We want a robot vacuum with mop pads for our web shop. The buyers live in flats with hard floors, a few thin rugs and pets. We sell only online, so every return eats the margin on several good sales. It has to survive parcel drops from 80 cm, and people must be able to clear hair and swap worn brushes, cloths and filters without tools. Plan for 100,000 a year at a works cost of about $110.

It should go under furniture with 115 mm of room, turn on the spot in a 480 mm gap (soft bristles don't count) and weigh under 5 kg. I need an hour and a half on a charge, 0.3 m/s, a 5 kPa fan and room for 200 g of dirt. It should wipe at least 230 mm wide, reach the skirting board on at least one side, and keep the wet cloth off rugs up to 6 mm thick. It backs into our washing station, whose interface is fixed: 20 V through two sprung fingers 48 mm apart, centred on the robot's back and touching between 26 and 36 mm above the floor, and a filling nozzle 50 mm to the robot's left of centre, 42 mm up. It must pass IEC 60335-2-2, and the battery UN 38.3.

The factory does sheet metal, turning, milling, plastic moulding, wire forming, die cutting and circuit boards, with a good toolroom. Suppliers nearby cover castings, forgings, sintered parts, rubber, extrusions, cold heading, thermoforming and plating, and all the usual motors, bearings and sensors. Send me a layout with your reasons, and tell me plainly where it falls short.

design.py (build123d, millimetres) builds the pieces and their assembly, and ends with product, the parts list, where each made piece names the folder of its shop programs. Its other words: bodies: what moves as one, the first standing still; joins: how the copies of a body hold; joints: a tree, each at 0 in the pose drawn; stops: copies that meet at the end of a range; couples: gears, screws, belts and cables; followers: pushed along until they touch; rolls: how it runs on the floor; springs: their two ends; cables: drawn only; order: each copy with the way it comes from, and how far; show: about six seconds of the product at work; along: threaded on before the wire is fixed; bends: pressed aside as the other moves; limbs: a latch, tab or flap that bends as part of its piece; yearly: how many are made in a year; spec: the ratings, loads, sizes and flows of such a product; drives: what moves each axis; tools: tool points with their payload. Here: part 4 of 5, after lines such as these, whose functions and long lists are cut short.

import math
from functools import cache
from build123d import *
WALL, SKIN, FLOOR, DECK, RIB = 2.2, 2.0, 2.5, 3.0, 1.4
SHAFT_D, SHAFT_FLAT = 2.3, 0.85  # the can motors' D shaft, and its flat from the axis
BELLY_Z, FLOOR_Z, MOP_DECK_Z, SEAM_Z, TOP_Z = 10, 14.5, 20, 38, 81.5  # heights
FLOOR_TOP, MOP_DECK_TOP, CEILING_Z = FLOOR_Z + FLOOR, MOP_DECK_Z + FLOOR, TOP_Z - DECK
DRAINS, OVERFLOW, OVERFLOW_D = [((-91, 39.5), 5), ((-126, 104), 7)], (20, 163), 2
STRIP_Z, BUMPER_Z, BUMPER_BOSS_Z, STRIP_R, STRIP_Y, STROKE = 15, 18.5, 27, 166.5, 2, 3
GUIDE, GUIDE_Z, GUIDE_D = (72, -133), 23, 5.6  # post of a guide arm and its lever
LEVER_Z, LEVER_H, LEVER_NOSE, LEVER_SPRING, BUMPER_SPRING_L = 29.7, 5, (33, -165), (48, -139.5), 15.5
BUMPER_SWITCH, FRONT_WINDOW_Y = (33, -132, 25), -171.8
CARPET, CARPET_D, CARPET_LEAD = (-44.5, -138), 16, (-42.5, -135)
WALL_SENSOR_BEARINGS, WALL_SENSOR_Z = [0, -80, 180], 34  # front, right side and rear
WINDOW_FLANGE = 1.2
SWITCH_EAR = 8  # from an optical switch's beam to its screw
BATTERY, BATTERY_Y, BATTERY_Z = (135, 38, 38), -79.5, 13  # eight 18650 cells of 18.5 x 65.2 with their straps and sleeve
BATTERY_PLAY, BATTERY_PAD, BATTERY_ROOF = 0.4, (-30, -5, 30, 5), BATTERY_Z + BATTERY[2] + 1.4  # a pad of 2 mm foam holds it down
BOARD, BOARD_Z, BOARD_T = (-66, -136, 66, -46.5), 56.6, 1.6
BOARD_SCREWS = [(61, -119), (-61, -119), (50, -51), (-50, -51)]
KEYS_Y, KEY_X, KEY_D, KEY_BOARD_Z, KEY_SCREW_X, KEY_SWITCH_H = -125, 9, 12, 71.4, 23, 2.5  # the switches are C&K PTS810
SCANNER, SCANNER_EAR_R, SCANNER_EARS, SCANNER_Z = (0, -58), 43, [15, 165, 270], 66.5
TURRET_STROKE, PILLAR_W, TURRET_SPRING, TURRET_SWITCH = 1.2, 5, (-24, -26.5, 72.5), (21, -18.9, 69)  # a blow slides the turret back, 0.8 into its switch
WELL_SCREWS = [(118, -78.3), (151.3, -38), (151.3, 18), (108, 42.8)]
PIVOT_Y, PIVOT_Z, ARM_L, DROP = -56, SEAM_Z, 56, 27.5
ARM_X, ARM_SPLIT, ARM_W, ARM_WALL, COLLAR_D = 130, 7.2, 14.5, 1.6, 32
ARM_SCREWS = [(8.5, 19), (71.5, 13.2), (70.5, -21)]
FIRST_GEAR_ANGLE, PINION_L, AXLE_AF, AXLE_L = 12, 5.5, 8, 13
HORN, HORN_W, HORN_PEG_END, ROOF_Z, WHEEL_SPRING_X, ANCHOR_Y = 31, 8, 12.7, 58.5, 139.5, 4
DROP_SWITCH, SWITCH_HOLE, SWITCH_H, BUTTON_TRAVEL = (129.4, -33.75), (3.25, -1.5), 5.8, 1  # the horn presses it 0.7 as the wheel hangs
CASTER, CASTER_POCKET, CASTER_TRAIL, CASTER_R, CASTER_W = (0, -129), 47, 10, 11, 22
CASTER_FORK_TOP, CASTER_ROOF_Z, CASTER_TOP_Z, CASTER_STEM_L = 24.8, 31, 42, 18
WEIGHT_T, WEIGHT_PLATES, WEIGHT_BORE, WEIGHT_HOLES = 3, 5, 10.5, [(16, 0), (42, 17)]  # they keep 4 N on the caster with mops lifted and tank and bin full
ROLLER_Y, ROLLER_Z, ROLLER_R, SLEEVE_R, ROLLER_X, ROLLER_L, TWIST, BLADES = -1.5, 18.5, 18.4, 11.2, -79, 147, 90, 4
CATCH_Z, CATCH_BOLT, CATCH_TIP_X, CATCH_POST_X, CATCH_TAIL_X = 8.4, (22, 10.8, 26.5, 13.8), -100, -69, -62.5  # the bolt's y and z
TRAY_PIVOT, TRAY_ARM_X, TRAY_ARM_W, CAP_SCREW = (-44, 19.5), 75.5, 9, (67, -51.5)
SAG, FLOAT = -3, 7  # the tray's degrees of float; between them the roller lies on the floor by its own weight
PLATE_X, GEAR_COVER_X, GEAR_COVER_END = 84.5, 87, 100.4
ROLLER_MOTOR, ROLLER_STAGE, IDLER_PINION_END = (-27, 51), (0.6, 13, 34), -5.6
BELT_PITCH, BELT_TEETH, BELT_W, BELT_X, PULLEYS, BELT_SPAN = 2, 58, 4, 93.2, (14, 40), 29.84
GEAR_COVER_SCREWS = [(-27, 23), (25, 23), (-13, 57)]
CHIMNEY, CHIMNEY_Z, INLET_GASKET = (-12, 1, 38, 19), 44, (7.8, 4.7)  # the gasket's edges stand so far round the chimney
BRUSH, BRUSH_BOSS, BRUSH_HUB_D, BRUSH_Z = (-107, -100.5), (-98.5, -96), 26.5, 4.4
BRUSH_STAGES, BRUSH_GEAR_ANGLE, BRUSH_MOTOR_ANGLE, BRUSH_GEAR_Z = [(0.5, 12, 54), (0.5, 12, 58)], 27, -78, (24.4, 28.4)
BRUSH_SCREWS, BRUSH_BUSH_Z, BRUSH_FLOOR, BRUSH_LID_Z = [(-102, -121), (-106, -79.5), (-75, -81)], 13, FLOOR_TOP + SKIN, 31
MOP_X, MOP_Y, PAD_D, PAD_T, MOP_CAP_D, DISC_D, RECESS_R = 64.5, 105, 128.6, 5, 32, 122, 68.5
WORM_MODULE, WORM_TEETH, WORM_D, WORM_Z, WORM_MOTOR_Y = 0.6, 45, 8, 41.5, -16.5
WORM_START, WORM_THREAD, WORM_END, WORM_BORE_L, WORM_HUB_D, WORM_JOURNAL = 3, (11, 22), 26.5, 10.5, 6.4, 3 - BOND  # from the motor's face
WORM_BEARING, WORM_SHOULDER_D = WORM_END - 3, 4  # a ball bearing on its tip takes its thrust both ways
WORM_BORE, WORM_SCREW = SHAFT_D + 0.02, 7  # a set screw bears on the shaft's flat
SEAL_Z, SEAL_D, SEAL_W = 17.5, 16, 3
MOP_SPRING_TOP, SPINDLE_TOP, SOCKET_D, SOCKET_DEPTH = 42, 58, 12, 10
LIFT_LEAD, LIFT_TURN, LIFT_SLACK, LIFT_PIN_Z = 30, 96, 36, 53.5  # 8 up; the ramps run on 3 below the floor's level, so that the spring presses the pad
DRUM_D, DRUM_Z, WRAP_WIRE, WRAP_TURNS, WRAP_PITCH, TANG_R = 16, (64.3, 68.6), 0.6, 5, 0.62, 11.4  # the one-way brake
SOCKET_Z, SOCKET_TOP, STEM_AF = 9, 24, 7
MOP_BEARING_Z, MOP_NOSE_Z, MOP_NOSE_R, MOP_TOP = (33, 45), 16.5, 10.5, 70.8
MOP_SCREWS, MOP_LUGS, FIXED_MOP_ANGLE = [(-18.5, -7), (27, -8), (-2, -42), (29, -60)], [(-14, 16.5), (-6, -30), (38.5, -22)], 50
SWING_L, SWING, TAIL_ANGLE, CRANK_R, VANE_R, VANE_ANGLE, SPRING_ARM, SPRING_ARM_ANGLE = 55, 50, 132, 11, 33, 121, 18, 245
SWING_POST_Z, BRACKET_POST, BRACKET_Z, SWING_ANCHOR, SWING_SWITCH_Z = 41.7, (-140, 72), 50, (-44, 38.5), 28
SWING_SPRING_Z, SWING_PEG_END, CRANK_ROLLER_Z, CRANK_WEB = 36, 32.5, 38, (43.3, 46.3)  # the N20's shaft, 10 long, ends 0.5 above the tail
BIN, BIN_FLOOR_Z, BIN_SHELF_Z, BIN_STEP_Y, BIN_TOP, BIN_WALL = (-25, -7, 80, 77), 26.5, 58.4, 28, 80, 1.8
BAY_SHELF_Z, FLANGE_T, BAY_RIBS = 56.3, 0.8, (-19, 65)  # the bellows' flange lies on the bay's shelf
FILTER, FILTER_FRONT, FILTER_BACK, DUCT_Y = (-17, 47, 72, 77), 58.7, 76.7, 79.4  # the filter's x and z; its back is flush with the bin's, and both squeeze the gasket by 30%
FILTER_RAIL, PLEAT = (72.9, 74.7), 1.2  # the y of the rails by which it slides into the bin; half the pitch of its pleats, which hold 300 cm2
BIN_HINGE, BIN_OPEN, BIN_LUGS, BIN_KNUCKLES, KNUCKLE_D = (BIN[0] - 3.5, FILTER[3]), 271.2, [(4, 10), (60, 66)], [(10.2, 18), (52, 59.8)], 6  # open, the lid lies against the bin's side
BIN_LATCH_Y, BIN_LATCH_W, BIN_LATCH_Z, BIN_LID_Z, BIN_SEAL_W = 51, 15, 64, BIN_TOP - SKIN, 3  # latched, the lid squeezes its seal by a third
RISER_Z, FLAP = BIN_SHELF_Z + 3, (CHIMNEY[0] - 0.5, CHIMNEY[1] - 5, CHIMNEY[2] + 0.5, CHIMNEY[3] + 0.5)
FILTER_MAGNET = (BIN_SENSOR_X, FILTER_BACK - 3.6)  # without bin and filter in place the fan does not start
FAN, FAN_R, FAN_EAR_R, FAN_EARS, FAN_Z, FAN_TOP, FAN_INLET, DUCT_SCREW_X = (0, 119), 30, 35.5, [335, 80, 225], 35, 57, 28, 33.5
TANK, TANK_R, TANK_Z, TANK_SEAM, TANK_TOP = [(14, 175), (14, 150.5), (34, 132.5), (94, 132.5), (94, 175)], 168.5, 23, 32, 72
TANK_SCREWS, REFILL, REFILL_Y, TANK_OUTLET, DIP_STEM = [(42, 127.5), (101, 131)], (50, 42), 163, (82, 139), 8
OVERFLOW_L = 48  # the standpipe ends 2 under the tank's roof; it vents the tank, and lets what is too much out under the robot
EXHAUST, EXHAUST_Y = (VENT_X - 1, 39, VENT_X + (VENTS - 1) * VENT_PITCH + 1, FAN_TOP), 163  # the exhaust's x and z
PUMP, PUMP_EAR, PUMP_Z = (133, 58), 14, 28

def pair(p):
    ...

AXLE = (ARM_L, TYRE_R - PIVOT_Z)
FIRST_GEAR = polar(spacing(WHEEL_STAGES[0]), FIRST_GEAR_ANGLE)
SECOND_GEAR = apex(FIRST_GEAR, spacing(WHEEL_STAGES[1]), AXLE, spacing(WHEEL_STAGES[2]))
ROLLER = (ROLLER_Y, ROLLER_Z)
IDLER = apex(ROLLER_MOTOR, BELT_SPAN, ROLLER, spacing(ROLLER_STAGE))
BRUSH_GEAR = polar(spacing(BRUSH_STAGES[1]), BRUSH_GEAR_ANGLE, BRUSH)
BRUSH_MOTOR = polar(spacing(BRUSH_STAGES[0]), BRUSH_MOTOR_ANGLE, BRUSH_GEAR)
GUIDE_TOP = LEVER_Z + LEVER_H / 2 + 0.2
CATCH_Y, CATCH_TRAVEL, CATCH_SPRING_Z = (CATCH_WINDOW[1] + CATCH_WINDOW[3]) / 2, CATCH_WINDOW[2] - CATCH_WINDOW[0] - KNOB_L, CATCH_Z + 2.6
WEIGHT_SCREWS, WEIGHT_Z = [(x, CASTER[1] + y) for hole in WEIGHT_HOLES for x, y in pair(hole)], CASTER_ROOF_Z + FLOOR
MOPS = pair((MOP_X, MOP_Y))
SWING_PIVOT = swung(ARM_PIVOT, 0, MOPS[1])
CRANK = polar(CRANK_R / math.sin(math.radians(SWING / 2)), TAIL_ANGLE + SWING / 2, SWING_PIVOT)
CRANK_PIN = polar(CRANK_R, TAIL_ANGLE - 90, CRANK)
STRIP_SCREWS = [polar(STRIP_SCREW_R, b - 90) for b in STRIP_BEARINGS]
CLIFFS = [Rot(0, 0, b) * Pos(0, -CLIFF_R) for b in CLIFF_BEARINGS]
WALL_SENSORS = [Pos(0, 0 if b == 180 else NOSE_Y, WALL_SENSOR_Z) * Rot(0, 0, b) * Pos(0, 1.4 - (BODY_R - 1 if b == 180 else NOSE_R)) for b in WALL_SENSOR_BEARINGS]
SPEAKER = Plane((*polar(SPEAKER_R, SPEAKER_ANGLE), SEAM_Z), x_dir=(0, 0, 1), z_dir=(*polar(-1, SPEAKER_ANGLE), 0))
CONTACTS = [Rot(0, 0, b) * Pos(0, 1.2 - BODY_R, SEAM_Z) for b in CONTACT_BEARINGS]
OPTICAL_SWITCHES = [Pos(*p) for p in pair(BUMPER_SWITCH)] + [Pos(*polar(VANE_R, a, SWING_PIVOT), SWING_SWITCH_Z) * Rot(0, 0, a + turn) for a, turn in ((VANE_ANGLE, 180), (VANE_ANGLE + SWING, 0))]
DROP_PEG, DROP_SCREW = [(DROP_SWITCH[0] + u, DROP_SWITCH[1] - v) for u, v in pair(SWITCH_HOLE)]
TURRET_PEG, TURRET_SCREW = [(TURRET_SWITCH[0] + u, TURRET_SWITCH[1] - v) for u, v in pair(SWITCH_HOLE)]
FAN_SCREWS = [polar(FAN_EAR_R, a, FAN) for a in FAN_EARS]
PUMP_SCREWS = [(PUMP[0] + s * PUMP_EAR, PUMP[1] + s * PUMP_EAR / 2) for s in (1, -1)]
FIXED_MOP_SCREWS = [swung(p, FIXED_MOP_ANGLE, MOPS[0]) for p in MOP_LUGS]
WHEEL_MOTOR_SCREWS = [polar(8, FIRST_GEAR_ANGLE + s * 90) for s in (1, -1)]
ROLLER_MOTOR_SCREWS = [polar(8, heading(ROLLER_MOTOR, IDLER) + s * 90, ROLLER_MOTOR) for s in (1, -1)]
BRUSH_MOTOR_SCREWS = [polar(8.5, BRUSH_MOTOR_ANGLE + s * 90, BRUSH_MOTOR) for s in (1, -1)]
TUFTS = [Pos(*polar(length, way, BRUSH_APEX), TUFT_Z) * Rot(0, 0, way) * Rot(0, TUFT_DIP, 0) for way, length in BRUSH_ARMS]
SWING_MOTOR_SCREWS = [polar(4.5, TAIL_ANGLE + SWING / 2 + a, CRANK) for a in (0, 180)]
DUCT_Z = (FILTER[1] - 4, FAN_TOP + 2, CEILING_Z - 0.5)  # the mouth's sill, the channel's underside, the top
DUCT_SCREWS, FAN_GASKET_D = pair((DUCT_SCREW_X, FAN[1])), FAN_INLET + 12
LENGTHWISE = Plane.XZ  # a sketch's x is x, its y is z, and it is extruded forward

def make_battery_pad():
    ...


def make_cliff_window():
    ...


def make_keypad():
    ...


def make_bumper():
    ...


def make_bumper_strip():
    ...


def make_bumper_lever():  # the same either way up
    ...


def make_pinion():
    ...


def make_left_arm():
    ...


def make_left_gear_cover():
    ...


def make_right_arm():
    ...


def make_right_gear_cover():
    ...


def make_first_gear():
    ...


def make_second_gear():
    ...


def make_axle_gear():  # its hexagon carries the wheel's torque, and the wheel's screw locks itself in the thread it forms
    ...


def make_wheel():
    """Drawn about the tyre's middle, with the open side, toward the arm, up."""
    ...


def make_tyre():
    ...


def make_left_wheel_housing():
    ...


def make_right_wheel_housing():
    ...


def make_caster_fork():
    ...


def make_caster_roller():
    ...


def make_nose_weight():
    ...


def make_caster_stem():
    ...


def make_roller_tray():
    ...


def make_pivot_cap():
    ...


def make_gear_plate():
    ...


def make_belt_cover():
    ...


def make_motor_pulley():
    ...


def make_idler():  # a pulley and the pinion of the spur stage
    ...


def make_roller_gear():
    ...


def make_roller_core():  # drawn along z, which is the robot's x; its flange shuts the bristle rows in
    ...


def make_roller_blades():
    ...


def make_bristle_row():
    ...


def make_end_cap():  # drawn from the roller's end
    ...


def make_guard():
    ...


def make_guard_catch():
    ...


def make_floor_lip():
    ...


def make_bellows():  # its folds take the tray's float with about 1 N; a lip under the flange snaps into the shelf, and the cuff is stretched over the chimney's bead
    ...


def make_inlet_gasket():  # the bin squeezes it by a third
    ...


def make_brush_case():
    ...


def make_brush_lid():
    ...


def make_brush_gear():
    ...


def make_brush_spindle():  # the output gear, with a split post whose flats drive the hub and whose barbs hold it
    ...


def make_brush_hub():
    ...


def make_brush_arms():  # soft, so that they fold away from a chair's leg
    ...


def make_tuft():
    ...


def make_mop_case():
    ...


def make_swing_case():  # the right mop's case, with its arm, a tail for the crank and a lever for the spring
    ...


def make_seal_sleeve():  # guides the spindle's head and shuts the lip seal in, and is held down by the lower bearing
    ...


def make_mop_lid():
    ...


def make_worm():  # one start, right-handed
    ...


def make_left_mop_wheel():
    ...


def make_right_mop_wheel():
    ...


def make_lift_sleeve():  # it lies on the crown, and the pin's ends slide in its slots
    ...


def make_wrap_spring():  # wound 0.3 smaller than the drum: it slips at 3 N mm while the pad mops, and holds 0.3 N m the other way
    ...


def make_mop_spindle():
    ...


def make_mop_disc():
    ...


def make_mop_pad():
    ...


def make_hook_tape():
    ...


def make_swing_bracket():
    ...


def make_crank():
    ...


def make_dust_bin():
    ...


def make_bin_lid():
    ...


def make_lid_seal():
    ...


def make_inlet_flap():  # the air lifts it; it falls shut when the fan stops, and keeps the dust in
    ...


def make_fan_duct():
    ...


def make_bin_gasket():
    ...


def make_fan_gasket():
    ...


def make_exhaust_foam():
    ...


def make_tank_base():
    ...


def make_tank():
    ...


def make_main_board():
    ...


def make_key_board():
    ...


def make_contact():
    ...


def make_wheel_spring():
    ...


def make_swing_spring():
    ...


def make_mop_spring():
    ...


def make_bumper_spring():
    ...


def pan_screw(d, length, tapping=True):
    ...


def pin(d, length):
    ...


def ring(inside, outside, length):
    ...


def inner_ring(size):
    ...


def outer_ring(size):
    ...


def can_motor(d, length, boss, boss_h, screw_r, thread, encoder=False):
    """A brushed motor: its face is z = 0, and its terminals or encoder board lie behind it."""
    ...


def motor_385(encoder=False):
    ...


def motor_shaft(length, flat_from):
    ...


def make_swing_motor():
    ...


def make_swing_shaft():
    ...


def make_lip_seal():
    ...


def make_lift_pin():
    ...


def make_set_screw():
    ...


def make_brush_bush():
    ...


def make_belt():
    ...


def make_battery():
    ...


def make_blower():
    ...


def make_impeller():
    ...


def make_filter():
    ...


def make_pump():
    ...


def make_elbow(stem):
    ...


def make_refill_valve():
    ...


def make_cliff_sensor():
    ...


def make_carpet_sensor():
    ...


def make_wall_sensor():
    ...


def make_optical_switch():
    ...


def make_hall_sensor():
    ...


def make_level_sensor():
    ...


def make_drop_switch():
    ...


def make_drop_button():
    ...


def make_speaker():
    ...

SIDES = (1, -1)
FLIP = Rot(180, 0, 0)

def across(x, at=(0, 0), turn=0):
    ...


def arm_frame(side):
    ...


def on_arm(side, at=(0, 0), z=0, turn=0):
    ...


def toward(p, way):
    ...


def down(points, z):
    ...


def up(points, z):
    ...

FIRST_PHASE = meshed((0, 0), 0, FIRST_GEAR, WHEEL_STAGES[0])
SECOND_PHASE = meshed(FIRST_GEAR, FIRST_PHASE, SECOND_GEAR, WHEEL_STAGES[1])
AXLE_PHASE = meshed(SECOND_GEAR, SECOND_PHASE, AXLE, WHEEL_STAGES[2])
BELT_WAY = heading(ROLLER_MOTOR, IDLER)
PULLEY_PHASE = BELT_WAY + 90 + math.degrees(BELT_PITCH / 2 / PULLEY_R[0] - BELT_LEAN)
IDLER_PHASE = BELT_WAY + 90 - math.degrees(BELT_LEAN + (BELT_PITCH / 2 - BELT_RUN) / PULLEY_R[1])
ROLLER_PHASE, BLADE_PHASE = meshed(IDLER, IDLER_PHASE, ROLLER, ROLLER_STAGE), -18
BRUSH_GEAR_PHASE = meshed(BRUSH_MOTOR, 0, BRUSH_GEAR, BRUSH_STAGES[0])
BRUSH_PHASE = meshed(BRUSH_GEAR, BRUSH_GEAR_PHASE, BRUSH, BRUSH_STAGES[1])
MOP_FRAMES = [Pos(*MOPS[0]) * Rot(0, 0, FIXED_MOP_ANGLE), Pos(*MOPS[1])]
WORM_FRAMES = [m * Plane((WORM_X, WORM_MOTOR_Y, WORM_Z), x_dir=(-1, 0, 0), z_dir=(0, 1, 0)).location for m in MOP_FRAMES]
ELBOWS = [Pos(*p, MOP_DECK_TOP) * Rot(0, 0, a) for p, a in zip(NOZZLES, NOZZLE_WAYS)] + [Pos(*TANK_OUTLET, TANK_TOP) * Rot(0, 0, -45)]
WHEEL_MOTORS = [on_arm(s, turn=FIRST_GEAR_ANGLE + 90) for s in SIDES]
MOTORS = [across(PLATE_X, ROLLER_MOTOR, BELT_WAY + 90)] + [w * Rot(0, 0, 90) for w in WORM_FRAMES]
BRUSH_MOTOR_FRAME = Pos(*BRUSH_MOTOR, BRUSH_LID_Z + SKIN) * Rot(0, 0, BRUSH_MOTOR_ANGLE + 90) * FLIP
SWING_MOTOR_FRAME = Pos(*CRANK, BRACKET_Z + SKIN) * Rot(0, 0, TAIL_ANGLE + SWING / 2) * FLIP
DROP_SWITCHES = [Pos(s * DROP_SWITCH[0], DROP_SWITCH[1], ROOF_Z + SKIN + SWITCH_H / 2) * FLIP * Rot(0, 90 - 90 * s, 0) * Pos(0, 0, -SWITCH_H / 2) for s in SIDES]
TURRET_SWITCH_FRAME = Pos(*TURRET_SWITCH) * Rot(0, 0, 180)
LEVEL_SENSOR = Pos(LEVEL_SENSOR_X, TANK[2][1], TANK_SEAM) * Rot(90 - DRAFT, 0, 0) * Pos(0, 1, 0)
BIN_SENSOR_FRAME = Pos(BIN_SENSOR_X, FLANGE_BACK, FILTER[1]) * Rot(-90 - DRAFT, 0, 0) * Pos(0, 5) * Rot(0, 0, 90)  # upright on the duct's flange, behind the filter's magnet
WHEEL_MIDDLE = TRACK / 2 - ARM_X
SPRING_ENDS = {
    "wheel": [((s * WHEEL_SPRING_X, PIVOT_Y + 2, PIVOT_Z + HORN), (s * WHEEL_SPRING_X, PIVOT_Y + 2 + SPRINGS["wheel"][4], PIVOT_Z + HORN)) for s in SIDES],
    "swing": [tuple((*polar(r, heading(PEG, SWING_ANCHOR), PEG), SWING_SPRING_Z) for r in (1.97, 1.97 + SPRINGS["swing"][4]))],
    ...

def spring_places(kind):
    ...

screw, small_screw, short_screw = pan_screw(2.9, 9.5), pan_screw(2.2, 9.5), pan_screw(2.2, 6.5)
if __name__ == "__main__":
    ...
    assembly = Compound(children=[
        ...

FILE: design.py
        Pos(*TURRET_SCREW, TURRET_SWITCH[2]) * FLIP * pan_screw(2, 10),  # Turret switch screw-1
        Pos(0, KEYS_Y, KEY_BOARD_Z + BOARD_T) * make_keypad(),  # Keypad-1
        Pos(0, KEYS_Y, KEY_BOARD_Z) * make_key_board(),  # Key board-1
        *[p * short_screw for p in up(pair((KEY_SCREW_X, KEYS_Y)), KEY_BOARD_Z)],  # Key screw
        Pos(0, 0, BOARD_Z) * make_main_board(),  # Main board-1
        *[p * screw for p in down(BOARD_SCREWS, BOARD_Z + BOARD_T)],  # Board screw
        Pos(0, BATTERY_Y, BATTERY_Z) * make_battery(),  # Battery-1
        Pos(0, BATTERY_Y, BATTERY_ROOF - 2) * make_battery_pad(),  # Battery pad-1
        SPEAKER.location * make_speaker(),  # Speaker-1
        *[p * make_contact() for p in CONTACTS],  # Charging contact
        *[p * Pos(0, 0, FLOOR_Z) * make_cliff_window() for p in CLIFFS] + [Plane((0, FRONT_WINDOW_Y, WALL_SENSOR_Z), x_dir=(1, 0, 0), z_dir=(0, 1, 0)).location * make_cliff_window()],  # Sensor window
        *[p * Pos(0, 0, FLOOR_Z + WINDOW_FLANGE) * make_cliff_sensor() for p in CLIFFS],  # Cliff sensor
        Pos(*CARPET) * make_carpet_sensor(),  # Carpet sensor-1
        *[p * make_wall_sensor() for p in WALL_SENSORS[:2]],  # Wall sensor
        WALL_SENSORS[2] * make_wall_sensor(),  # Dock sensor-1
        *[p * make_optical_switch() for p in OPTICAL_SWITCHES],  # Optical switch
        *[p * Pos(0, SWITCH_EAR, SKIN) * short_screw for p in OPTICAL_SWITCHES],  # Switch screw
        Pos() * make_bumper(),  # Bumper-1
        Pos() * make_bumper_strip(),  # Bumper strip-1
        *[p * short_screw for p in up(STRIP_SCREWS, STRIP_Z + 1.9)],  # Strip screw
        *[Pos(s * GUIDE[0], GUIDE[1], LEVER_Z) * Rot(0, 90 - 90 * s, 0) * make_bumper_lever() for s in SIDES],  # Bumper lever
        *[p * ring(3.2, 9, 0.8) for p in down(pair(GUIDE), GUIDE_TOP)],  # Lever washer
        *[p * screw for p in down(pair(GUIDE), GUIDE_TOP + 0.8)],  # Lever screw
        *[p * make_bumper_spring() for p in spring_places("bumper")],  # Bumper spring
        arm_frame(1) * make_left_arm(),  # Left arm-1
        arm_frame(-1) * make_right_arm(),  # Right arm-1
        arm_frame(1) * make_left_gear_cover(),  # Left gear cover-1
        arm_frame(-1) * make_right_gear_cover(),  # Right gear cover-1
        *[on_arm(s, p, ARM_SPLIT + FLOOR) * small_screw for s in SIDES for p in ARM_SCREWS],  # Arm screw
        *[on_arm(s, z=ARM_W - 4) * pin(4, 8) for s in SIDES],  # Pivot pin
        *[p * motor_385(True) for p in WHEEL_MOTORS],  # Wheel motor
        *[on_arm(s) * motor_shaft(8, SKIN + 0.3) for s in SIDES],  # Wheel motor shaft
        *[on_arm(s, p, SKIN) * pan_screw(2.5, 5, False) for s in SIDES for p in WHEEL_MOTOR_SCREWS] + [across(GEAR_COVER_X - 0.5, p) * pan_screw(2.5, 5, False) for p in ROLLER_MOTOR_SCREWS],  # Motor screw
        *[p * make_pinion() for p in [on_arm(s, z=SKIN + 0.3) for s in SIDES] + down([BRUSH_MOTOR], 24.3)],  # Pinion
        *[on_arm(s, p, 0.2) * pin(2, 14) for s in SIDES for p in (FIRST_GEAR, SECOND_GEAR)],  # Gear pin
        *[on_arm(s, FIRST_GEAR, 0, FIRST_PHASE) * make_first_gear() for s in SIDES],  # First gear
        *[on_arm(s, SECOND_GEAR, 0, SECOND_PHASE) * make_second_gear() for s in SIDES],  # Second gear
        *[on_arm(s, AXLE, 0, AXLE_PHASE) * make_axle_gear() for s in SIDES],  # Axle gear
        *[p * inner_ring(6800) for p in [on_arm(s, AXLE, -3) for s in SIDES] + [across(GEAR_COVER_X - 5, ROLLER)]],  # Axle bearing inner
        *[p * outer_ring(6800) for p in [on_arm(s, AXLE, -3) for s in SIDES] + [across(GEAR_COVER_X - 5, ROLLER)]],  # Axle bearing outer
        *[on_arm(s, AXLE, WHEEL_MIDDLE, AXLE_PHASE) * make_wheel() for s in SIDES],  # Wheel
        *[on_arm(s, AXLE, WHEEL_MIDDLE) * make_tyre() for s in SIDES],  # Tyre
        *[on_arm(s, AXLE, -AXLE_L - SKIN) * FLIP * screw for s in SIDES],  # Wheel screw
        Pos() * make_left_wheel_housing(),  # Left wheel housing-1
        Pos() * make_right_wheel_housing(),  # Right wheel housing-1
        *[Pos(s * x, y, PIVOT_Z + FLOOR) * screw for s in SIDES for x, y in WELL_SCREWS],  # Housing screw
        *[p * make_wheel_spring() for p in spring_places("wheel")],  # Wheel spring
        *[p * make_drop_switch() for p in DROP_SWITCHES],  # Drop switch
        *[p * make_drop_button() for p in DROP_SWITCHES],  # Drop switch button
        *[p * pan_screw(2, 10) for p in down(pair(DROP_SCREW), ROOF_Z + SKIN + SWITCH_H)],  # Drop switch screw
        Pos(*CASTER) * make_caster_fork(),  # Caster fork-1
        Pos(*CASTER, CASTER_TOP_Z + 0.1) * make_caster_stem(),  # Caster stem-1
        across(0, (CASTER[1] - CASTER_TRAIL, CASTER_R)) * make_caster_roller(),  # Caster roller-1
        across(-15, (CASTER[1] - CASTER_TRAIL, CASTER_R)) * pin(3, 30),  # Caster axle-1
        *[Pos(*CASTER, WEIGHT_Z + k * WEIGHT_T) * make_nose_weight() for k in range(WEIGHT_PLATES)],  # Nose weight
        *[p * pan_screw(2.9, 22) for p in down(WEIGHT_SCREWS, WEIGHT_Z + WEIGHT_PLATES * WEIGHT_T)],  # Weight screw
        Pos() * make_roller_tray(),  # Roller tray-1
        *[p * make_pivot_cap() for p in down(pair(CAP_SCREW), TRAY_PIVOT[1] + 2.3)],  # Pivot cap
        *[p * short_screw for p in down(pair(CAP_SCREW), TRAY_PIVOT[1] + 2.3 + SKIN)],  # Cap screw
        across(PLATE_X) * make_gear_plate(),  # Gear plate-1
        across(GEAR_COVER_X) * make_belt_cover(),  # Belt cover-1
        *[across(GEAR_COVER_X + SKIN, p) * pan_screw(2.2, 11) for p in GEAR_COVER_SCREWS[:2]],  # Tray screw
        across(GEAR_COVER_X + 7 + SKIN, GEAR_COVER_SCREWS[2]) * short_screw,  # Belt cover screw-1
        *[p * motor_385() for p in MOTORS],  # Motor

        *[p * motor_shaft(12, WORM_START) for p in [across(PLATE_X, ROLLER_MOTOR, PULLEY_PHASE), *WORM_FRAMES]],  # Motor shaft
        across(BELT_X, ROLLER_MOTOR, PULLEY_PHASE) * make_motor_pulley(),  # Motor pulley-1
        across(BELT_X, ROLLER_MOTOR, BELT_WAY) * make_belt(),  # Belt-1
        across(BELT_X, IDLER, IDLER_PHASE) * make_idler(),  # Idler-1
        across(PLATE_X, IDLER) * pin(3, 16),  # Idler pin-1
        across(GEAR_COVER_X, ROLLER, ROLLER_PHASE) * make_roller_gear(),  # Roller gear-1
        across(0, ROLLER, ROLLER_PHASE) * make_roller_core(),  # Roller core-1
        across(ROLLER_X, ROLLER, BLADE_PHASE) * make_roller_blades(),  # Roller blades-1
        *[across(ROLLER_X, ROLLER, BLADE_PHASE + (k + 0.5) * 360 / BLADES) * make_bristle_row() for k in range(BLADES)],  # Bristle row
        across(ROLLER_X - 1, ROLLER) * inner_ring(688),  # Roller bearing inner-1
        across(ROLLER_X - 1, ROLLER) * outer_ring(688),  # Roller bearing outer-1
        across(ROLLER_X - 1, ROLLER) * make_end_cap(),  # End cap-1
        Pos() * make_guard(),  # Guard-1
        Pos() * make_guard_catch(),  # Guard catch-1
        Pos(CATCH_POST_X, CATCH_Y, CATCH_Z + SKIN + 0.2) * ring(2.7, 8, 0.8),  # Catch washer-1
        Pos(CATCH_POST_X, CATCH_Y, CATCH_Z + SKIN + 1) * pan_screw(2.2, 4.5),  # Catch screw-1
        Pos() * make_floor_lip(),  # Floor lip-1
        Pos() * make_bellows(),  # Bellows-1
        Pos(0, 0, BAY_SHELF_Z + FLANGE_T) * make_inlet_gasket(),  # Inlet gasket-1
        Pos() * make_brush_case(),  # Brush case-1
        Pos() * make_brush_lid(),  # Brush lid-1
        *[p * small_screw for p in down(BRUSH_SCREWS, BRUSH_LID_Z + SKIN)],  # Brush screw
        BRUSH_MOTOR_FRAME * can_motor(32, 17, 6, 1.5, 8.5, 2),  # Brush motor-1
        Pos(*BRUSH_MOTOR, BRUSH_LID_Z + SKIN) * Rot(0, 180, 0) * motor_shaft(8.5, 3.2),  # Brush motor shaft-1
        *[p * pan_screw(2, 4, False) for p in up(BRUSH_MOTOR_SCREWS, BRUSH_LID_Z)],  # Brush motor screw
        Pos(*BRUSH_GEAR, FLOOR_TOP) * pin(2, 16),  # Brush gear pin-1
        Pos(*BRUSH_GEAR) * Rot(0, 0, BRUSH_GEAR_PHASE) * make_brush_gear(),  # Brush gear-1
        Pos(*BRUSH, BRUSH_BUSH_Z) * make_brush_bush(),  # Brush bush-1
        Pos(*BRUSH) * Rot(0, 0, BRUSH_PHASE) * make_brush_spindle(),  # Brush spindle-1
        Pos(*BRUSH) * make_brush_hub(),  # Brush hub-1
        Pos(*BRUSH) * make_brush_arms(),  # Brush arms-1
        *[Pos(*BRUSH) * p * make_tuft() for p in TUFTS],  # Bristle tuft
        MOP_FRAMES[0] * make_mop_case(),  # Mop case-1
        MOP_FRAMES[1] * make_swing_case(),  # Swing case-1
        *[m * make_mop_lid() for m in MOP_FRAMES],  # Mop lid
        *[m * p * small_screw for m in MOP_FRAMES for p in down(MOP_SCREWS, WORM_Z + FLOOR)],  # Mop lid screw
        *[p * screw for p in down(FIXED_MOP_SCREWS, WORM_Z)],  # Mop case screw
        *[w * make_worm() for w in WORM_FRAMES],  # Worm
        *[w * toward((0, SHAFT_FLAT + 2.5, WORM_SCREW), (0, 1, 0)) * make_set_screw() for w in WORM_FRAMES],  # Worm screw
        MOP_FRAMES[0] * make_left_mop_wheel(),  # Left mop wheel-1
        MOP_FRAMES[1] * make_right_mop_wheel(),  # Right mop wheel-1
        *[w * Pos(0, 0, WORM_BEARING) * inner_ring(683) for w in WORM_FRAMES],  # Worm bearing inner
        *[w * Pos(0, 0, WORM_BEARING) * outer_ring(683) for w in WORM_FRAMES],  # Worm bearing outer
        *[p * inner_ring(6801) for p in down(MOPS, MOP_BEARING_Z[0])],  # Mop bearing inner
        *[p * outer_ring(6801) for p in down(MOPS, MOP_BEARING_Z[0])],  # Mop bearing outer
        *[p * inner_ring(6704) for p in down(MOPS, MOP_BEARING_Z[1])],  # Crown bearing inner
        *[p * outer_ring(6704) for p in down(MOPS, MOP_BEARING_Z[1])],  # Crown bearing outer
        *[m * make_lift_sleeve() for m in MOP_FRAMES],  # Lift sleeve
        *[m * Pos(0, 0, sum(DRUM_Z) / 2 - 0.1) * Rot(90 - 90 * s, 0, 0) * make_wrap_spring() for m, s in zip(MOP_FRAMES, SIDES)],  # Wrap spring
        *[p * make_lip_seal() for p in down(MOPS, SEAL_Z)],  # Lip seal
        *[m * make_seal_sleeve() for m in MOP_FRAMES],  # Seal sleeve
        *[m * make_mop_spindle() for m in MOP_FRAMES],  # Mop spindle
        *[m * across(0, (0, LIFT_PIN_Z)) * make_lift_pin() for m in MOP_FRAMES],  # Lift pin
        *[p * pin(4, 2) for p in down(MOPS, SPINDLE_TOP)],  # Lift magnet
        *[p * make_mop_spring() for p in spring_places("mop")],  # Mop spring
        *[m * make_mop_disc() for m in MOP_FRAMES],  # Mop disc
        *[p * pin(4, 3) for p in down(MOPS, SOCKET_Z + SOCKET_DEPTH - 3)],  # Disc magnet
        *[p * make_hook_tape() for p in down(MOPS, PAD_T)],  # Hook tape
        *[p * make_mop_pad() for p in down(MOPS, 0)],  # Mop pad
        *[p * make_hall_sensor() for p in down(MOPS, MOP_TOP)],  # Lift sensor
        Pos() * make_swing_bracket(),  # Swing bracket-1
        *[p * screw for p in down([SWING_PIVOT, BRACKET_POST], SWING_POST_Z + SKIN)],  # Bracket screw
        SWING_MOTOR_FRAME * make_swing_motor(),  # Swing motor-1
        Pos(*CRANK, BRACKET_Z + SKIN) * Rot(0, 0, TAIL_ANGLE - 90) * FLIP * make_swing_shaft(),  # Swing motor shaft-1
        *[p * pan_screw(1.6, 3, False) for p in up(SWING_MOTOR_SCREWS, BRACKET_Z + 0.6)],  # Swing motor screw
        Pos(*CRANK) * Rot(0, 0, TAIL_ANGLE - 90) * make_crank(),  # Crank-1
        Pos(*CRANK_PIN, CRANK_ROLLER_Z) * inner_ring(683),  # Crank roller inner-1
        Pos(*CRANK_PIN, CRANK_ROLLER_Z) * outer_ring(683),  # Crank roller outer-1
        *[p * make_swing_spring() for p in spring_places("swing")],  # Swing spring
        Pos() * make_dust_bin(),  # Dust bin-1
        Pos() * make_bin_lid(),  # Bin lid-1
        *[toward((BIN_HINGE[0], y, BIN_HINGE[1]), (0, s, 0)) * pin(2, 14) for y, s in ((BIN_LUGS[0][0], 1), (BIN_LUGS[1][1], -1))],  # Bin hinge pin
        Pos(0, 0, BIN_LID_Z - 1.5) * make_lid_seal(),  # Lid seal-1
        Pos(0, 0, RISER_Z) * make_inlet_flap(),  # Inlet flap-1
        BIN_SENSOR_FRAME * make_hall_sensor(),  # Bin sensor-1
        Pos() * make_filter(),  # Filter-1
        Pos(*FILTER_MAGNET, FILTER[1]) * pin(6, 2),  # Filter magnet-1
        LENGTHWISE.offset(-DUCT_Y - 0.1).location * make_bin_gasket(),  # Bin gasket-1
        Pos() * make_fan_duct(),  # Fan duct-1
        *[p * short_screw for p in down(DUCT_SCREWS, DUCT_Z[1] + SKIN)],  # Duct screw
        Pos(*FAN, FAN_TOP - 1) * make_fan_gasket(),  # Fan gasket-1
        Pos(*FAN) * make_blower(),  # Blower-1
        Pos(*FAN) * make_impeller(),  # Impeller-1
        *[p * ring(3, 7, 1.5) for p in down(FAN_SCREWS, FAN_Z - 1.5)],  # Fan mount
        *[p * screw for p in down(FAN_SCREWS, FAN_Z + SKIN)],  # Fan screw
        LENGTHWISE.offset(-EXHAUST_Y - 5).location * make_exhaust_foam(),  # Exhaust foam-1
        Pos() * make_tank_base(),  # Tank base-1
        Pos() * make_tank(),  # Tank-1
        Pos(*OVERFLOW, MOP_DECK_Z) * ring(OVERFLOW_D - 0.4, OVERFLOW_D, OVERFLOW_L),  # Overflow pipe-1
        LEVEL_SENSOR * make_level_sensor(),  # Level sensor-1
        *[p * screw for p in down(TANK_SCREWS, TANK_SEAM)],  # Tank screw
        toward((REFILL[0], REFILL_Y, REFILL[1]), (0, 1, 0)) * make_refill_valve(),  # Refill valve-1
        Pos(*PUMP) * make_pump(),  # Pump-1
        *[p * screw for p in down(PUMP_SCREWS, PUMP_Z + SKIN)],  # Pump screw
        *[p * make_elbow(FLOOR) for p in ELBOWS[:2]],  # Nozzle
        ELBOWS[2] * make_elbow(DIP_STEM),  # Tank elbow-1
    ])


# ======== Product
def run(name, first, last=None):
    """The copies of a piece from first to last; run(name, 4) is its first four."""
    first, last = (first, last) if last else (1, first)
    return [f"{name}-{k}" for k in range(first, last + 1)]


def made(material, finish, *names, **more):
    return {name: {"folder": name.lower().replace(" ", "_"), "material": material, "finish": finish, **more} for name in names}


def standard(size, *names):
    return {name: {"bought": size} for name in names}


def unit(description, material, finish, grams, **more):
    return {"bought": description, "material": material, "finish": finish, "grams": grams, **more}


def motor(name, description, grams, shaft_grams, screw_r, d, pitch, depth):
    taps = [{"male": False, "d": d, "pitch": pitch, "from": [x, y, 0], "to": [x, y, -depth]} for x, y in pair((screw_r, 0))]
    return {name: unit(description, "steel", "zinc steel", grams, threads=taps), name + " shaft": unit(description, "steel", "steel", shaft_grams)}


def hinge(name, on, at, axis, moves=None, **more):
    return {"name": name, "type": "hinge", "on": on, "moves": moves or name, "at": list(at), "axis": axis, **more}


def slide(name, on, at, axis, travel, **more):
    return {"name": name, "type": "slide", "on": on, "moves": name, "at": list(at), "axis": axis, "range": travel, **more}


def geared(follows, drive, stage, *between):
    return {"follows": follows, "drive": drive, "ratio": -stage[2] / stage[1], "between": list(between)}


def sprung(kind, copy, start, end):
    p, q = SPRING_ENDS[kind][copy - 1]
    return {"copy": f"{kind.title()} spring-{copy}", "from": [start, list(p)], "to": [end, list(q)]}


def ratio(stages):
    return math.prod(wheel / pinion for _, pinion, wheel in stages)


def drive(joint, motor, copy, sheet, gearing, efficiency):
    """sheet: the motor's rated torque, its torque at stall or at its driver's current limit, and its rpm."""
    rated, most, rpm = sheet
    return {"joint": joint, "by": [f"{motor}-{copy}", f"{motor} shaft-{copy}"], "rated": round(rated * gearing * efficiency, 3), "peak": round(most * gearing * efficiency, 3), "speed": round(6 * rpm / gearing)}


def put(way, *copies, travel=130):
    return {"put": [c for item in copies for c in ([item] if isinstance(item, str) else item)], "from": list(way), "travel": travel}


def group(name, first, *steps):
    return {"group": name, "steps": [{"put": [first] if isinstance(first, str) else first}, *steps]}


def rings(name, k):
    return [f"{name} inner-{k}", f"{name} outer-{k}"]


ABOVE, BELOW, LEFT, RIGHT, FRONT, REAR = [0, 0, 1], [0, 0, -1], [1, 0, 0], [-1, 0, 0], [0, -1, 0], [0, 1, 0]
HANDS = [(1, 1, "left", "Left"), (2, -1, "right", "Right")]  # copy, sign of x, name
WHITE, GREY, DARK, BLACK, NATURAL = "#f3f3f4 plastic", "#c4c5c8 plastic", "#4a4a4c plastic", "#161617 plastic", "#ece8dc plastic"
WHEEL_SHEET, ROLLER_SHEET, MOP_SHEET, BRUSH_SHEET, SWING_SHEET = (0.008, 0.016, 6000), (0.008, 0.036, 9500), (0.008, 0.02, 9500), (0.0015, 0.006, 4400), (0.06, 0.22, 30)

pieces = {
    **made("PC-ABS V0", WHITE, "Chassis", "Top shell", "Bottom cover"),
    **made("ABS", WHITE, "Lid", "Bumper", "Guard", "Belt cover"),
    **made("ABS", GREY, "Bumper strip", "Mop disc"),
    **made("ABS", DARK, "Roller core", "Wheel", "Fan duct"),
    **made("ABS", BLACK, "Left wheel housing", "Right wheel housing"),
    **made("ABS", WHITE, "Roller tray", inside=BLACK),
    **made("ABS", "clear", "Tank", "Tank base"),
    **made("PC", "clear", "Dust bin", "Bin lid"),
    **made("PC", WHITE, "Turret cap"),
    **made("PC", "#77787b plastic", "Sensor window"),
    **made("PA6-GF30", BLACK, "Left arm", "Right arm", "Left gear cover", "Right gear cover", "Gear plate", "Brush case", "Brush lid", "Mop case", "Swing case", "Mop lid", "Swing bracket", "Crank"),
    **made("acetal (POM)", NATURAL, "First gear", "Axle gear", "Motor pulley", "Idler", "Brush spindle", "Left mop wheel", "Right mop wheel", "Bumper lever", "Pivot cap", "End cap", "Seal sleeve", "Lift sleeve"),
    **made("acetal (POM)", WHITE, "Guard catch"),
    **made("PA6", NATURAL, "Second gear", "Roller gear", "Brush gear"),
    **made("acetal (POM)", BLACK, "Caster fork"),
    **made("PA6", "#2b2b2d plastic", "Caster roller"),
    **made("PA6", GREY, "Brush hub"),
    **made("TPE", "#454547 rubber", "Tyre"),
    **made("TPE", "#4c4c4e rubber", "Bellows"),
    **made("TPU", "#c4c5c8 rubber", "Brush arms"),
    **made("rubber EPDM", "#4c4c4e rubber", "Roller blades", "Floor lip", "Inlet flap"),
    **made("silicone", "#e6e6e8 rubber", "Keypad"),
    **made("foam", "#222222 rubber", "Bin gasket", "Inlet gasket", "Fan gasket", "Exhaust foam", "Lid seal", "Battery pad"),
    **made("fabric", "#adadaf fabric", "Mop pad"),
    **made("fabric", "#808082 fabric", "Hook tape"),
    **made("brass C360", "brass", "Pinion", "Worm"),
    **made("brass C260", "gold", "Charging contact"),
    **made("cold-heading steel C10C", "nickel", "Caster stem"),
    **made("stainless steel 430", "steel", "Mop spindle"),
    **made("galvanised steel DX51D", "zinc steel", "Nose weight"),
    **made("spring steel", "steel", "Wheel spring", "Swing spring", "Mop spring", "Bumper spring"),
    **made("spring steel", "steel", "Wrap spring", flexible=True),
    **made("FR4", "green", "Main board", "Key board"),
    **standard("TAPPING 2.9x9.5", "Cover screw", "Shell screw", "Board screw", "Lever screw", "Wheel screw", "Housing screw", "Mop case screw", "Bracket screw", "Fan screw", "Tank screw", "Pump screw"),
    **standard("TAPPING 2.2x9.5", "Arm screw", "Brush screw", "Mop lid screw"),
    **standard("TAPPING 2.2x6.5", "Key screw", "Switch screw", "Strip screw", "Cap screw", "Belt cover screw", "Duct screw"),
    **standard("TAPPING 2.2x11", "Tray screw"), **standard("TAPPING 2.9x11", "Scanner screw"), **standard("TAPPING 2.9x22", "Weight screw"), **standard("TAPPING 2x10", "Drop switch screw", "Turret switch screw"),
    **standard("TAPPING 2.2x4.5", "Catch screw"), **standard("ISO2338 2x14", "Bin hinge pin"),
    # the machine screws come with a locking patch
    **standard("ISO7045 M2.5x5", "Motor screw"), **standard("ISO7045 M2x4", "Brush motor screw"), **standard("ISO7045 M1.6x3", "Swing motor screw"), **standard("ISO4026 M2x2.5", "Worm screw"),
    **standard("ISO2338 2x14", "Gear pin"), **standard("ISO2338 3x16", "Idler pin"), **standard("ISO2338 2x16", "Brush gear pin"),  # each lies in two seats, and is shut in at both ends
    **standard("MAGNET 6x2", "Lid magnet", "Filter magnet"), **standard("MAGNET 4x3", "Disc magnet"), **standard("MAGNET 4x2", "Lift magnet"),
    **standard("BEARING 6800", "Axle bearing inner", "Axle bearing outer"), **standard("BEARING 688", "Roller bearing inner", "Roller bearing outer"),
    **standard("BEARING 6801", "Mop bearing inner", "Mop bearing outer"), **standard("BEARING 683", "Crank roller inner", "Crank roller outer", "Worm bearing inner", "Worm bearing outer"),
    "Crown bearing inner": unit("ball bearing 6704 2RS, 20 x 27 x 4", "bearing steel", "steel", 2),
    "Crown bearing outer": unit("ball bearing 6704 2RS, 20 x 27 x 4", "bearing steel", "steel", 3.7),
    "Lip seal": unit("springless lip seal G 12 x 16 x 3, NBR", "rubber NBR", "black rubber", 0.6),
    **motor("Wheel motor", "brushed DC motor 385, 14.4 V, 6000 rpm, D shaft, with Hall encoder", 79, 0.4, 8, 2.5, 0.45, 3.5),
    **motor("Motor", "small brushed DC motor 385, 12 V, 9500 rpm, D shaft", 75.2, 0.5, 8, 2.5, 0.45, 3.5),
    **motor("Brush motor", "brushed DC motor 500, 12 V, 4400 rpm, D shaft", 45, 0.4, 8.5, 2, 0.4, 3.5),
    **motor("Swing motor", "N20 gear motor, 12 V, 30 rpm", 9.5, 0.5, 4.5, 1.6, 0.35, 2),
    "Scanner base": unit("360 degree laser scanner, 5 V 2 W, with its motor", "ABS", BLACK, 115),
    "Scanner head": unit("360 degree laser scanner, 5 V 2 W, with its motor", "ABS", BLACK, 55),
    "Blower": unit("brushless suction fan motor with driver, 14.4 V 55 W, 36000 rpm, 5 kPa", "ABS", BLACK, 160),
    "Impeller": unit("brushless suction fan motor with driver, 14.4 V 55 W, 36000 rpm, 5 kPa", "ABS", NATURAL, 20),
    "Battery": unit("lithium-ion battery pack 14.4 V 6700 mAh, eight 18650 cells of 3350 mAh, with protection, thermistor and socket", "lithium-ion cells", "#2f62b5 plastic", 415),
    "Pump": unit("diaphragm water pump 5 V 1 W, two outlets with anti-siphon valves", "acetal", NATURAL, 32),
    "Speaker": unit("speaker 28 mm, 8 ohm 1 W", "steel", BLACK, 7),
    "Cliff sensor": unit("infrared reflex sensor module 3.3 V", "ABS", BLACK, 2),
    "Wall sensor": unit("infrared distance sensor module 3.3 V", "ABS", BLACK, 2.5),
    "Dock sensor": unit("infrared beacon receiver module 3.3 V, 38 kHz, two eyes", "ABS", BLACK, 2.5),
    "Carpet sensor": unit("ultrasonic floor sensor 300 kHz, 3.3 V", "ABS", BLACK, 6),
    "Optical switch": unit("slotted optical switch 3.3 V, 3.2 mm gap", "PC", BLACK, 1),
    "Lift sensor": unit("Hall sensor module 3.3 V, switches at 18 mT", "FR4", "green", 0.5),
    "Bin sensor": unit("Hall sensor module 3.3 V, switches at 2.5 mT", "FR4", "green", 0.5),
    "Level sensor": unit("capacitive water level sensor 3.3 V, 36 long", "FR4", "green", 1),
    **{name: unit("subminiature microswitch 30 V 0.1 A", "PBT", BLACK, 0.6) for name in ("Drop switch", "Turret switch")},
    **{name: unit("subminiature microswitch 30 V 0.1 A", "PBT", "#c8201a plastic", 0.05) for name in ("Drop switch button", "Turret switch button")},
    "Belt": unit(f"timing belt {BELT_PITCH} mm pitch, {BELT_W} wide, {BELT_TEETH * BELT_PITCH} long", "rubber", "black rubber", 0.7, flexible=True),
    "Bristle row": unit("nylon strip brush with a T foot, 4 x 7", "PA6", BLACK, 2.2),
    "Bristle tuft": unit("nylon bristle bundle, 0.2 mm filaments, 60 long", "PA6", "#c8201a plastic", 0.4, flexible=True),
    "Brush bush": unit("flanged sintered bronze bush 6 x 9 x 6", "sintered bronze", "bronze", 1.6),
    "Pivot pin": unit("steel pin 4 x 8, knurled for half its length", "steel", "steel", 0.8),
    "Caster axle": unit("stainless steel pin 3 x 30, knurled at both ends", "stainless steel 304", "steel", 1.7),
    "Lift pin": unit("centre-grooved pin ISO 8742 2.5 x 24, stainless", "stainless steel 304", "steel", 0.9),
    "Overflow pipe": unit("stainless steel tube 2 x 0.2, 48 long", "stainless steel 304", "steel", 0.4),
    "Catch washer": unit("large washer DIN 9021 M2.5", "steel", "zinc steel", 0.28),
    "Lever washer": unit("large washer ISO 7093 M3", "steel", "zinc steel", 0.35),
    "Fan mount": unit("rubber washer 3 x 7 x 1.5, EPDM", "rubber EPDM", "black rubber", 0.1),
    "Filter": unit("pleated filter cartridge E11, 89 x 30 x 18, 300 cm2", "PP", NATURAL, 20),
    "Refill valve": unit("silicone duckbill valve 6 mm", "silicone", "#e6e6e8 rubber", 0.3),
    "Nozzle": unit("barbed elbow for 2.5 mm hose, 1.2 bore", "ABS", NATURAL, 0.2),
    "Tank elbow": unit("barbed elbow for 2.5 mm hose, 1.2 bore, with a long stem", "ABS", NATURAL, 0.2),
}

bodies = {
    "body": ["Chassis-1"],
    "lid": ["Lid-1", *run("Lid magnet", 3)],
    "bin": ["Dust bin-1", *run("Bin hinge pin", 2), "Inlet flap-1"],
    "bin lid": ["Bin lid-1", "Lid seal-1"],
    "filter": ["Filter-1", "Filter magnet-1"],
    "turret": ["Turret cap-1"],
    "turret button": ["Turret switch button-1"],
    "guard catch": ["Guard catch-1"],
    "bumper": ["Bumper-1", "Bumper strip-1", *run("Strip screw", 8), "Sensor window-5"],
    "caster": ["Caster fork-1", "Caster stem-1", "Caster axle-1"],
    "caster roller": ["Caster roller-1"],
    "tray": ["Roller tray-1", "Gear plate-1", "Belt cover-1", *run("Tray screw", 2), "Belt cover screw-1", "Motor-1", *run("Motor screw", 5, 6), "Idler pin-1", "Belt-1",
             "Axle bearing outer-3", "Roller bearing inner-1", "End cap-1", "Guard-1", "Floor lip-1", "Catch washer-1", "Catch screw-1"],
    "roller": ["Roller gear-1", "Axle bearing inner-3", "Roller core-1", "Roller blades-1", *run("Bristle row", BLADES), "Roller bearing outer-1"],
    "idler": ["Idler-1"],
    "roller rotor": ["Motor shaft-1", "Motor pulley-1"],
    "side brush": ["Brush spindle-1", "Brush hub-1", "Brush arms-1", *run("Bristle tuft", 2)],
    "brush gear": ["Brush gear-1"],
    "brush rotor": ["Brush motor shaft-1", "Pinion-3"],
    "swing arm": ["Swing case-1", "Mop lid-2", *run("Mop lid screw", 5, 8), "Motor-3", "Mop bearing outer-2", "Crown bearing outer-2", "Worm bearing outer-2", "Lip seal-2", "Seal sleeve-2", "Wrap spring-2", "Lift sensor-2"],
    "crank": ["Crank-1", "Swing motor shaft-1", "Crank roller inner-1"],
    "crank roller": ["Crank roller outer-1"],
    "scanner": ["Scanner head-1"],
    "fan": ["Impeller-1"],
}

joins = [
    *[[m, "Lid-1" if k < 3 else "Top shell-1", "glue"] for k, m in enumerate(run("Lid magnet", 6))],
    *[[tuft, "Brush arms-1", "glue"] for tuft in run("Bristle tuft", 2)],
    *[[a + "-1", b + "-1", "glue"] for a, b in [("Speaker", "Chassis"), ("Roller blades", "Roller core"), ("Floor lip", "Guard"), ("Bin gasket", "Fan duct"), ("Exhaust foam", "Blower"), ("Fan gasket", "Blower"),
                                                ("Inlet gasket", "Bellows"), ("Tank elbow", "Tank"), ("Crank roller inner", "Crank"), ("Lid seal", "Bin lid"), ("Inlet flap", "Dust bin"),
                                                ("Battery pad", "Chassis"), ("Bin sensor", "Fan duct"), ("Level sensor", "Tank"), ("Overflow pipe", "Tank base")]],
    *[[a + "-1", b + "-1", "press"] for a, b in [("Caster stem", "Caster fork"), ("Caster axle", "Caster fork"), ("Idler pin", "Gear plate"), ("Motor pulley", "Motor shaft"), ("Roller bearing outer", "Roller core"),
                                                 ("Roller bearing inner", "End cap"), ("Brush bush", "Brush case"), ("Brush gear pin", "Brush case"), ("Filter magnet", "Filter")]],
    *[[a + "-1", b + "-1", "snap"] for a, b in [("Guard", "Roller tray"), ("Bellows", "Top shell"), ("Brush hub", "Brush spindle"), ("Refill valve", "Tank")]],
    # a flat carries the torque of each of these, and adhesive holds it on
    *[[hub, shaft, "glue"] for hub, shaft in zip([*run("Pinion", 3), "Crank-1"], [*run("Wheel motor shaft", 2), "Brush motor shaft-1", "Swing motor shaft-1"])],
    ["Axle bearing outer-3", "Gear plate-1", "press"], ["Axle bearing inner-3", "Roller gear-1", "press"],
    ["Sensor window-5", "Bumper-1", "glue"], ["Tank-1", "Tank base-1", "weld"], ["Brush arms-1", "Brush hub-1", "overmould"],
    *[[hinge_pin, "Dust bin-1", "glue"] for hinge_pin in run("Bin hinge pin", 2)],
]

limbs = [
    {"name": "bin latch", "of": "Bin lid-1", "box": [[BIN[2], BIN_LATCH_Y - 8, BIN_LATCH_Z - 8], [BIN[2] + 5, BIN_LATCH_Y + 8, BIN_LID_Z - 0.5]], "at": [BIN[2] + 2, BIN_LATCH_Y, BIN_LID_Z - 0.5], "axis": FRONT, "range": [0, 7]},
    {"name": "inlet flap", "of": "Inlet flap-1", "box": [[FLAP[0] - 1, CHIMNEY[1], -1], [FLAP[2] + 1, FLAP[3] + 1, 2]], "at": [0, CHIMNEY[1], RISER_Z + 0.5], "axis": LEFT, "range": [0, 45]},
]
LID_OFF = {"lid": 260}
UNLATCHED = LID_OFF | {"bin": 120, "bin latch": 7}
joints = [
    slide("lid", "body", (0, 0, TOP_Z), ABOVE, [0, LID_OFF["lid"]], loose=True),  # three pairs of magnets hold it down
    slide("bin", "body", ((BIN[0] + BIN[2]) / 2, (BIN[1] + BIN[3]) / 2, BIN_TOP), ABOVE, [0, UNLATCHED["bin"]], loose=True, after=LID_OFF),
    hinge("bin lid", "bin", (BIN_HINGE[0], BIN_LUGS[0][1], BIN_HINGE[1]), FRONT, range=[0, BIN_OPEN], after=UNLATCHED, holds_by=["Bin lid-1", "Dust bin-1"]),
    slide("filter", "bin", (FILTER[0], FILTER_RAIL[0], FILTER[3]), ABOVE, [0, 35], comes_out=True, after=UNLATCHED | {"bin lid": BIN_OPEN}, holds_by="hand"),  # let go, it drops back into its grooves
    slide("bumper", "body", (0, GUIDE[1], GUIDE_Z), REAR, [0, STROKE]),  # a blow from the side also rocks it in its slots
    slide("turret", "body", (*SCANNER, SCANNER_Z + SKIN), REAR, [0, TURRET_STROKE]),
    slide("turret button", "body", (TURRET_SWITCH_FRAME * Pos(2, 3, 2.9)).position, REAR, [0, BUTTON_TRAVEL]),
    slide("guard catch", "tray", (CATCH_POST_X, CATCH_Y, CATCH_Z), LEFT, [0, CATCH_TRAVEL]),
    hinge("caster swivel", "body", (*CASTER, CASTER_ROOF_Z), ABOVE, "caster"),
    hinge("caster roller", "caster", (0, CASTER[1] - CASTER_TRAIL, CASTER_R), LEFT),
    hinge("roller float", "body", (0, *TRAY_PIVOT), LEFT, "tray", range=[SAG, FLOAT], holds_by="load", lifted=True),
    hinge("roller", "tray", (GEAR_COVER_X - 2.5, *ROLLER), LEFT),
    hinge("idler", "tray", (BELT_X, *IDLER), LEFT),
    hinge("roller rotor", "tray", (PLATE_X, *ROLLER_MOTOR), LEFT),
    hinge("side brush", "body", (*BRUSH, BRUSH_FLOOR), ABOVE),
    hinge("brush gear", "body", (*BRUSH_GEAR, BRUSH_FLOOR), ABOVE),
    hinge("brush rotor", "body", (*BRUSH_MOTOR, BRUSH_LID_Z), ABOVE),
    hinge("mop swing", "body", (*SWING_PIVOT, SWING_SPRING_Z), ABOVE, "swing arm", range=[0, SWING]),
    hinge("swing crank", "body", (*CRANK, BRACKET_Z), ABOVE, "crank"),
    hinge("crank roller", "crank", (*CRANK_PIN, CRANK_ROLLER_Z + 1.5), ABOVE),
    hinge("scanner", "body", (*SCANNER, SCANNER_Z + 5), ABOVE),
    hinge("fan", "body", (*FAN, FAN_Z), ABOVE),
]
stops = [
    *[{"joint": "bumper", "at": at, "between": ["Bumper-1", "Chassis-1"]} for at in (0, STROKE)],
    *[{"joint": "turret", "at": at, "between": ["Turret cap-1", "Top shell-1"]} for at in (0, TURRET_STROKE)],
    *[{"joint": "guard catch", "at": at, "between": ["Guard catch-1", "Guard-1"]} for at in (0, CATCH_TRAVEL)],
    {"joint": "filter", "at": 0, "between": ["Filter-1", "Dust bin-1"]},
    {"joint": "bin lid", "at": BIN_OPEN, "between": ["Bin lid-1", "Dust bin-1"]},
    *[{"joint": "roller float", "at": at, "between": ["Roller tray-1", "Chassis-1"]} for at in (SAG, FLOAT)],
    *[{"joint": "mop swing", "at": at, "between": ["Swing case-1", "Chassis-1"]} for at in (0, SWING)],
]
couples = [
    geared("idler", "roller", ROLLER_STAGE, "Idler-1", "Roller gear-1"),
    {"follows": "roller rotor", "drive": "idler", "between": ["Motor pulley-1", "Idler-1"], "belt": "Belt-1"},
    geared("brush gear", "side brush", BRUSH_STAGES[1], "Brush gear-1", "Brush spindle-1"),
    geared("brush rotor", "brush gear", BRUSH_STAGES[0], "Pinion-3", "Brush gear-1"),
]
followers = [{"joint": "mop swing", "between": ["Swing case-1", "Crank roller outer-1"], "toward": 1}, {"joint": "turret button", "between": ["Turret switch button-1", "Turret cap-1"], "toward": -1}]
springs = [sprung("swing", 1, "swing arm", "body"), sprung("bumper", 3, "turret", "body"), sprung("bumper", 4, "guard catch", "tray")]

drives = [
    drive("roller", "Motor", 1, ROLLER_SHEET, ratio([ROLLER_STAGE]) * PULLEYS[1] / PULLEYS[0], 0.9),
    drive("side brush", "Brush motor", 1, BRUSH_SHEET, ratio(BRUSH_STAGES), 0.8),
    drive("swing crank", "Swing motor", 1, SWING_SHEET, 1, 1),
    {"joint": "scanner", "by": ["Scanner base-1", "Scanner head-1"], "rated": 0.005, "peak": 0.015, "speed": 1800},
    {"joint": "fan", "by": ["Blower-1", "Impeller-1"], "rated": 0.012, "peak": 0.02, "speed": 216000},
]
modules = []
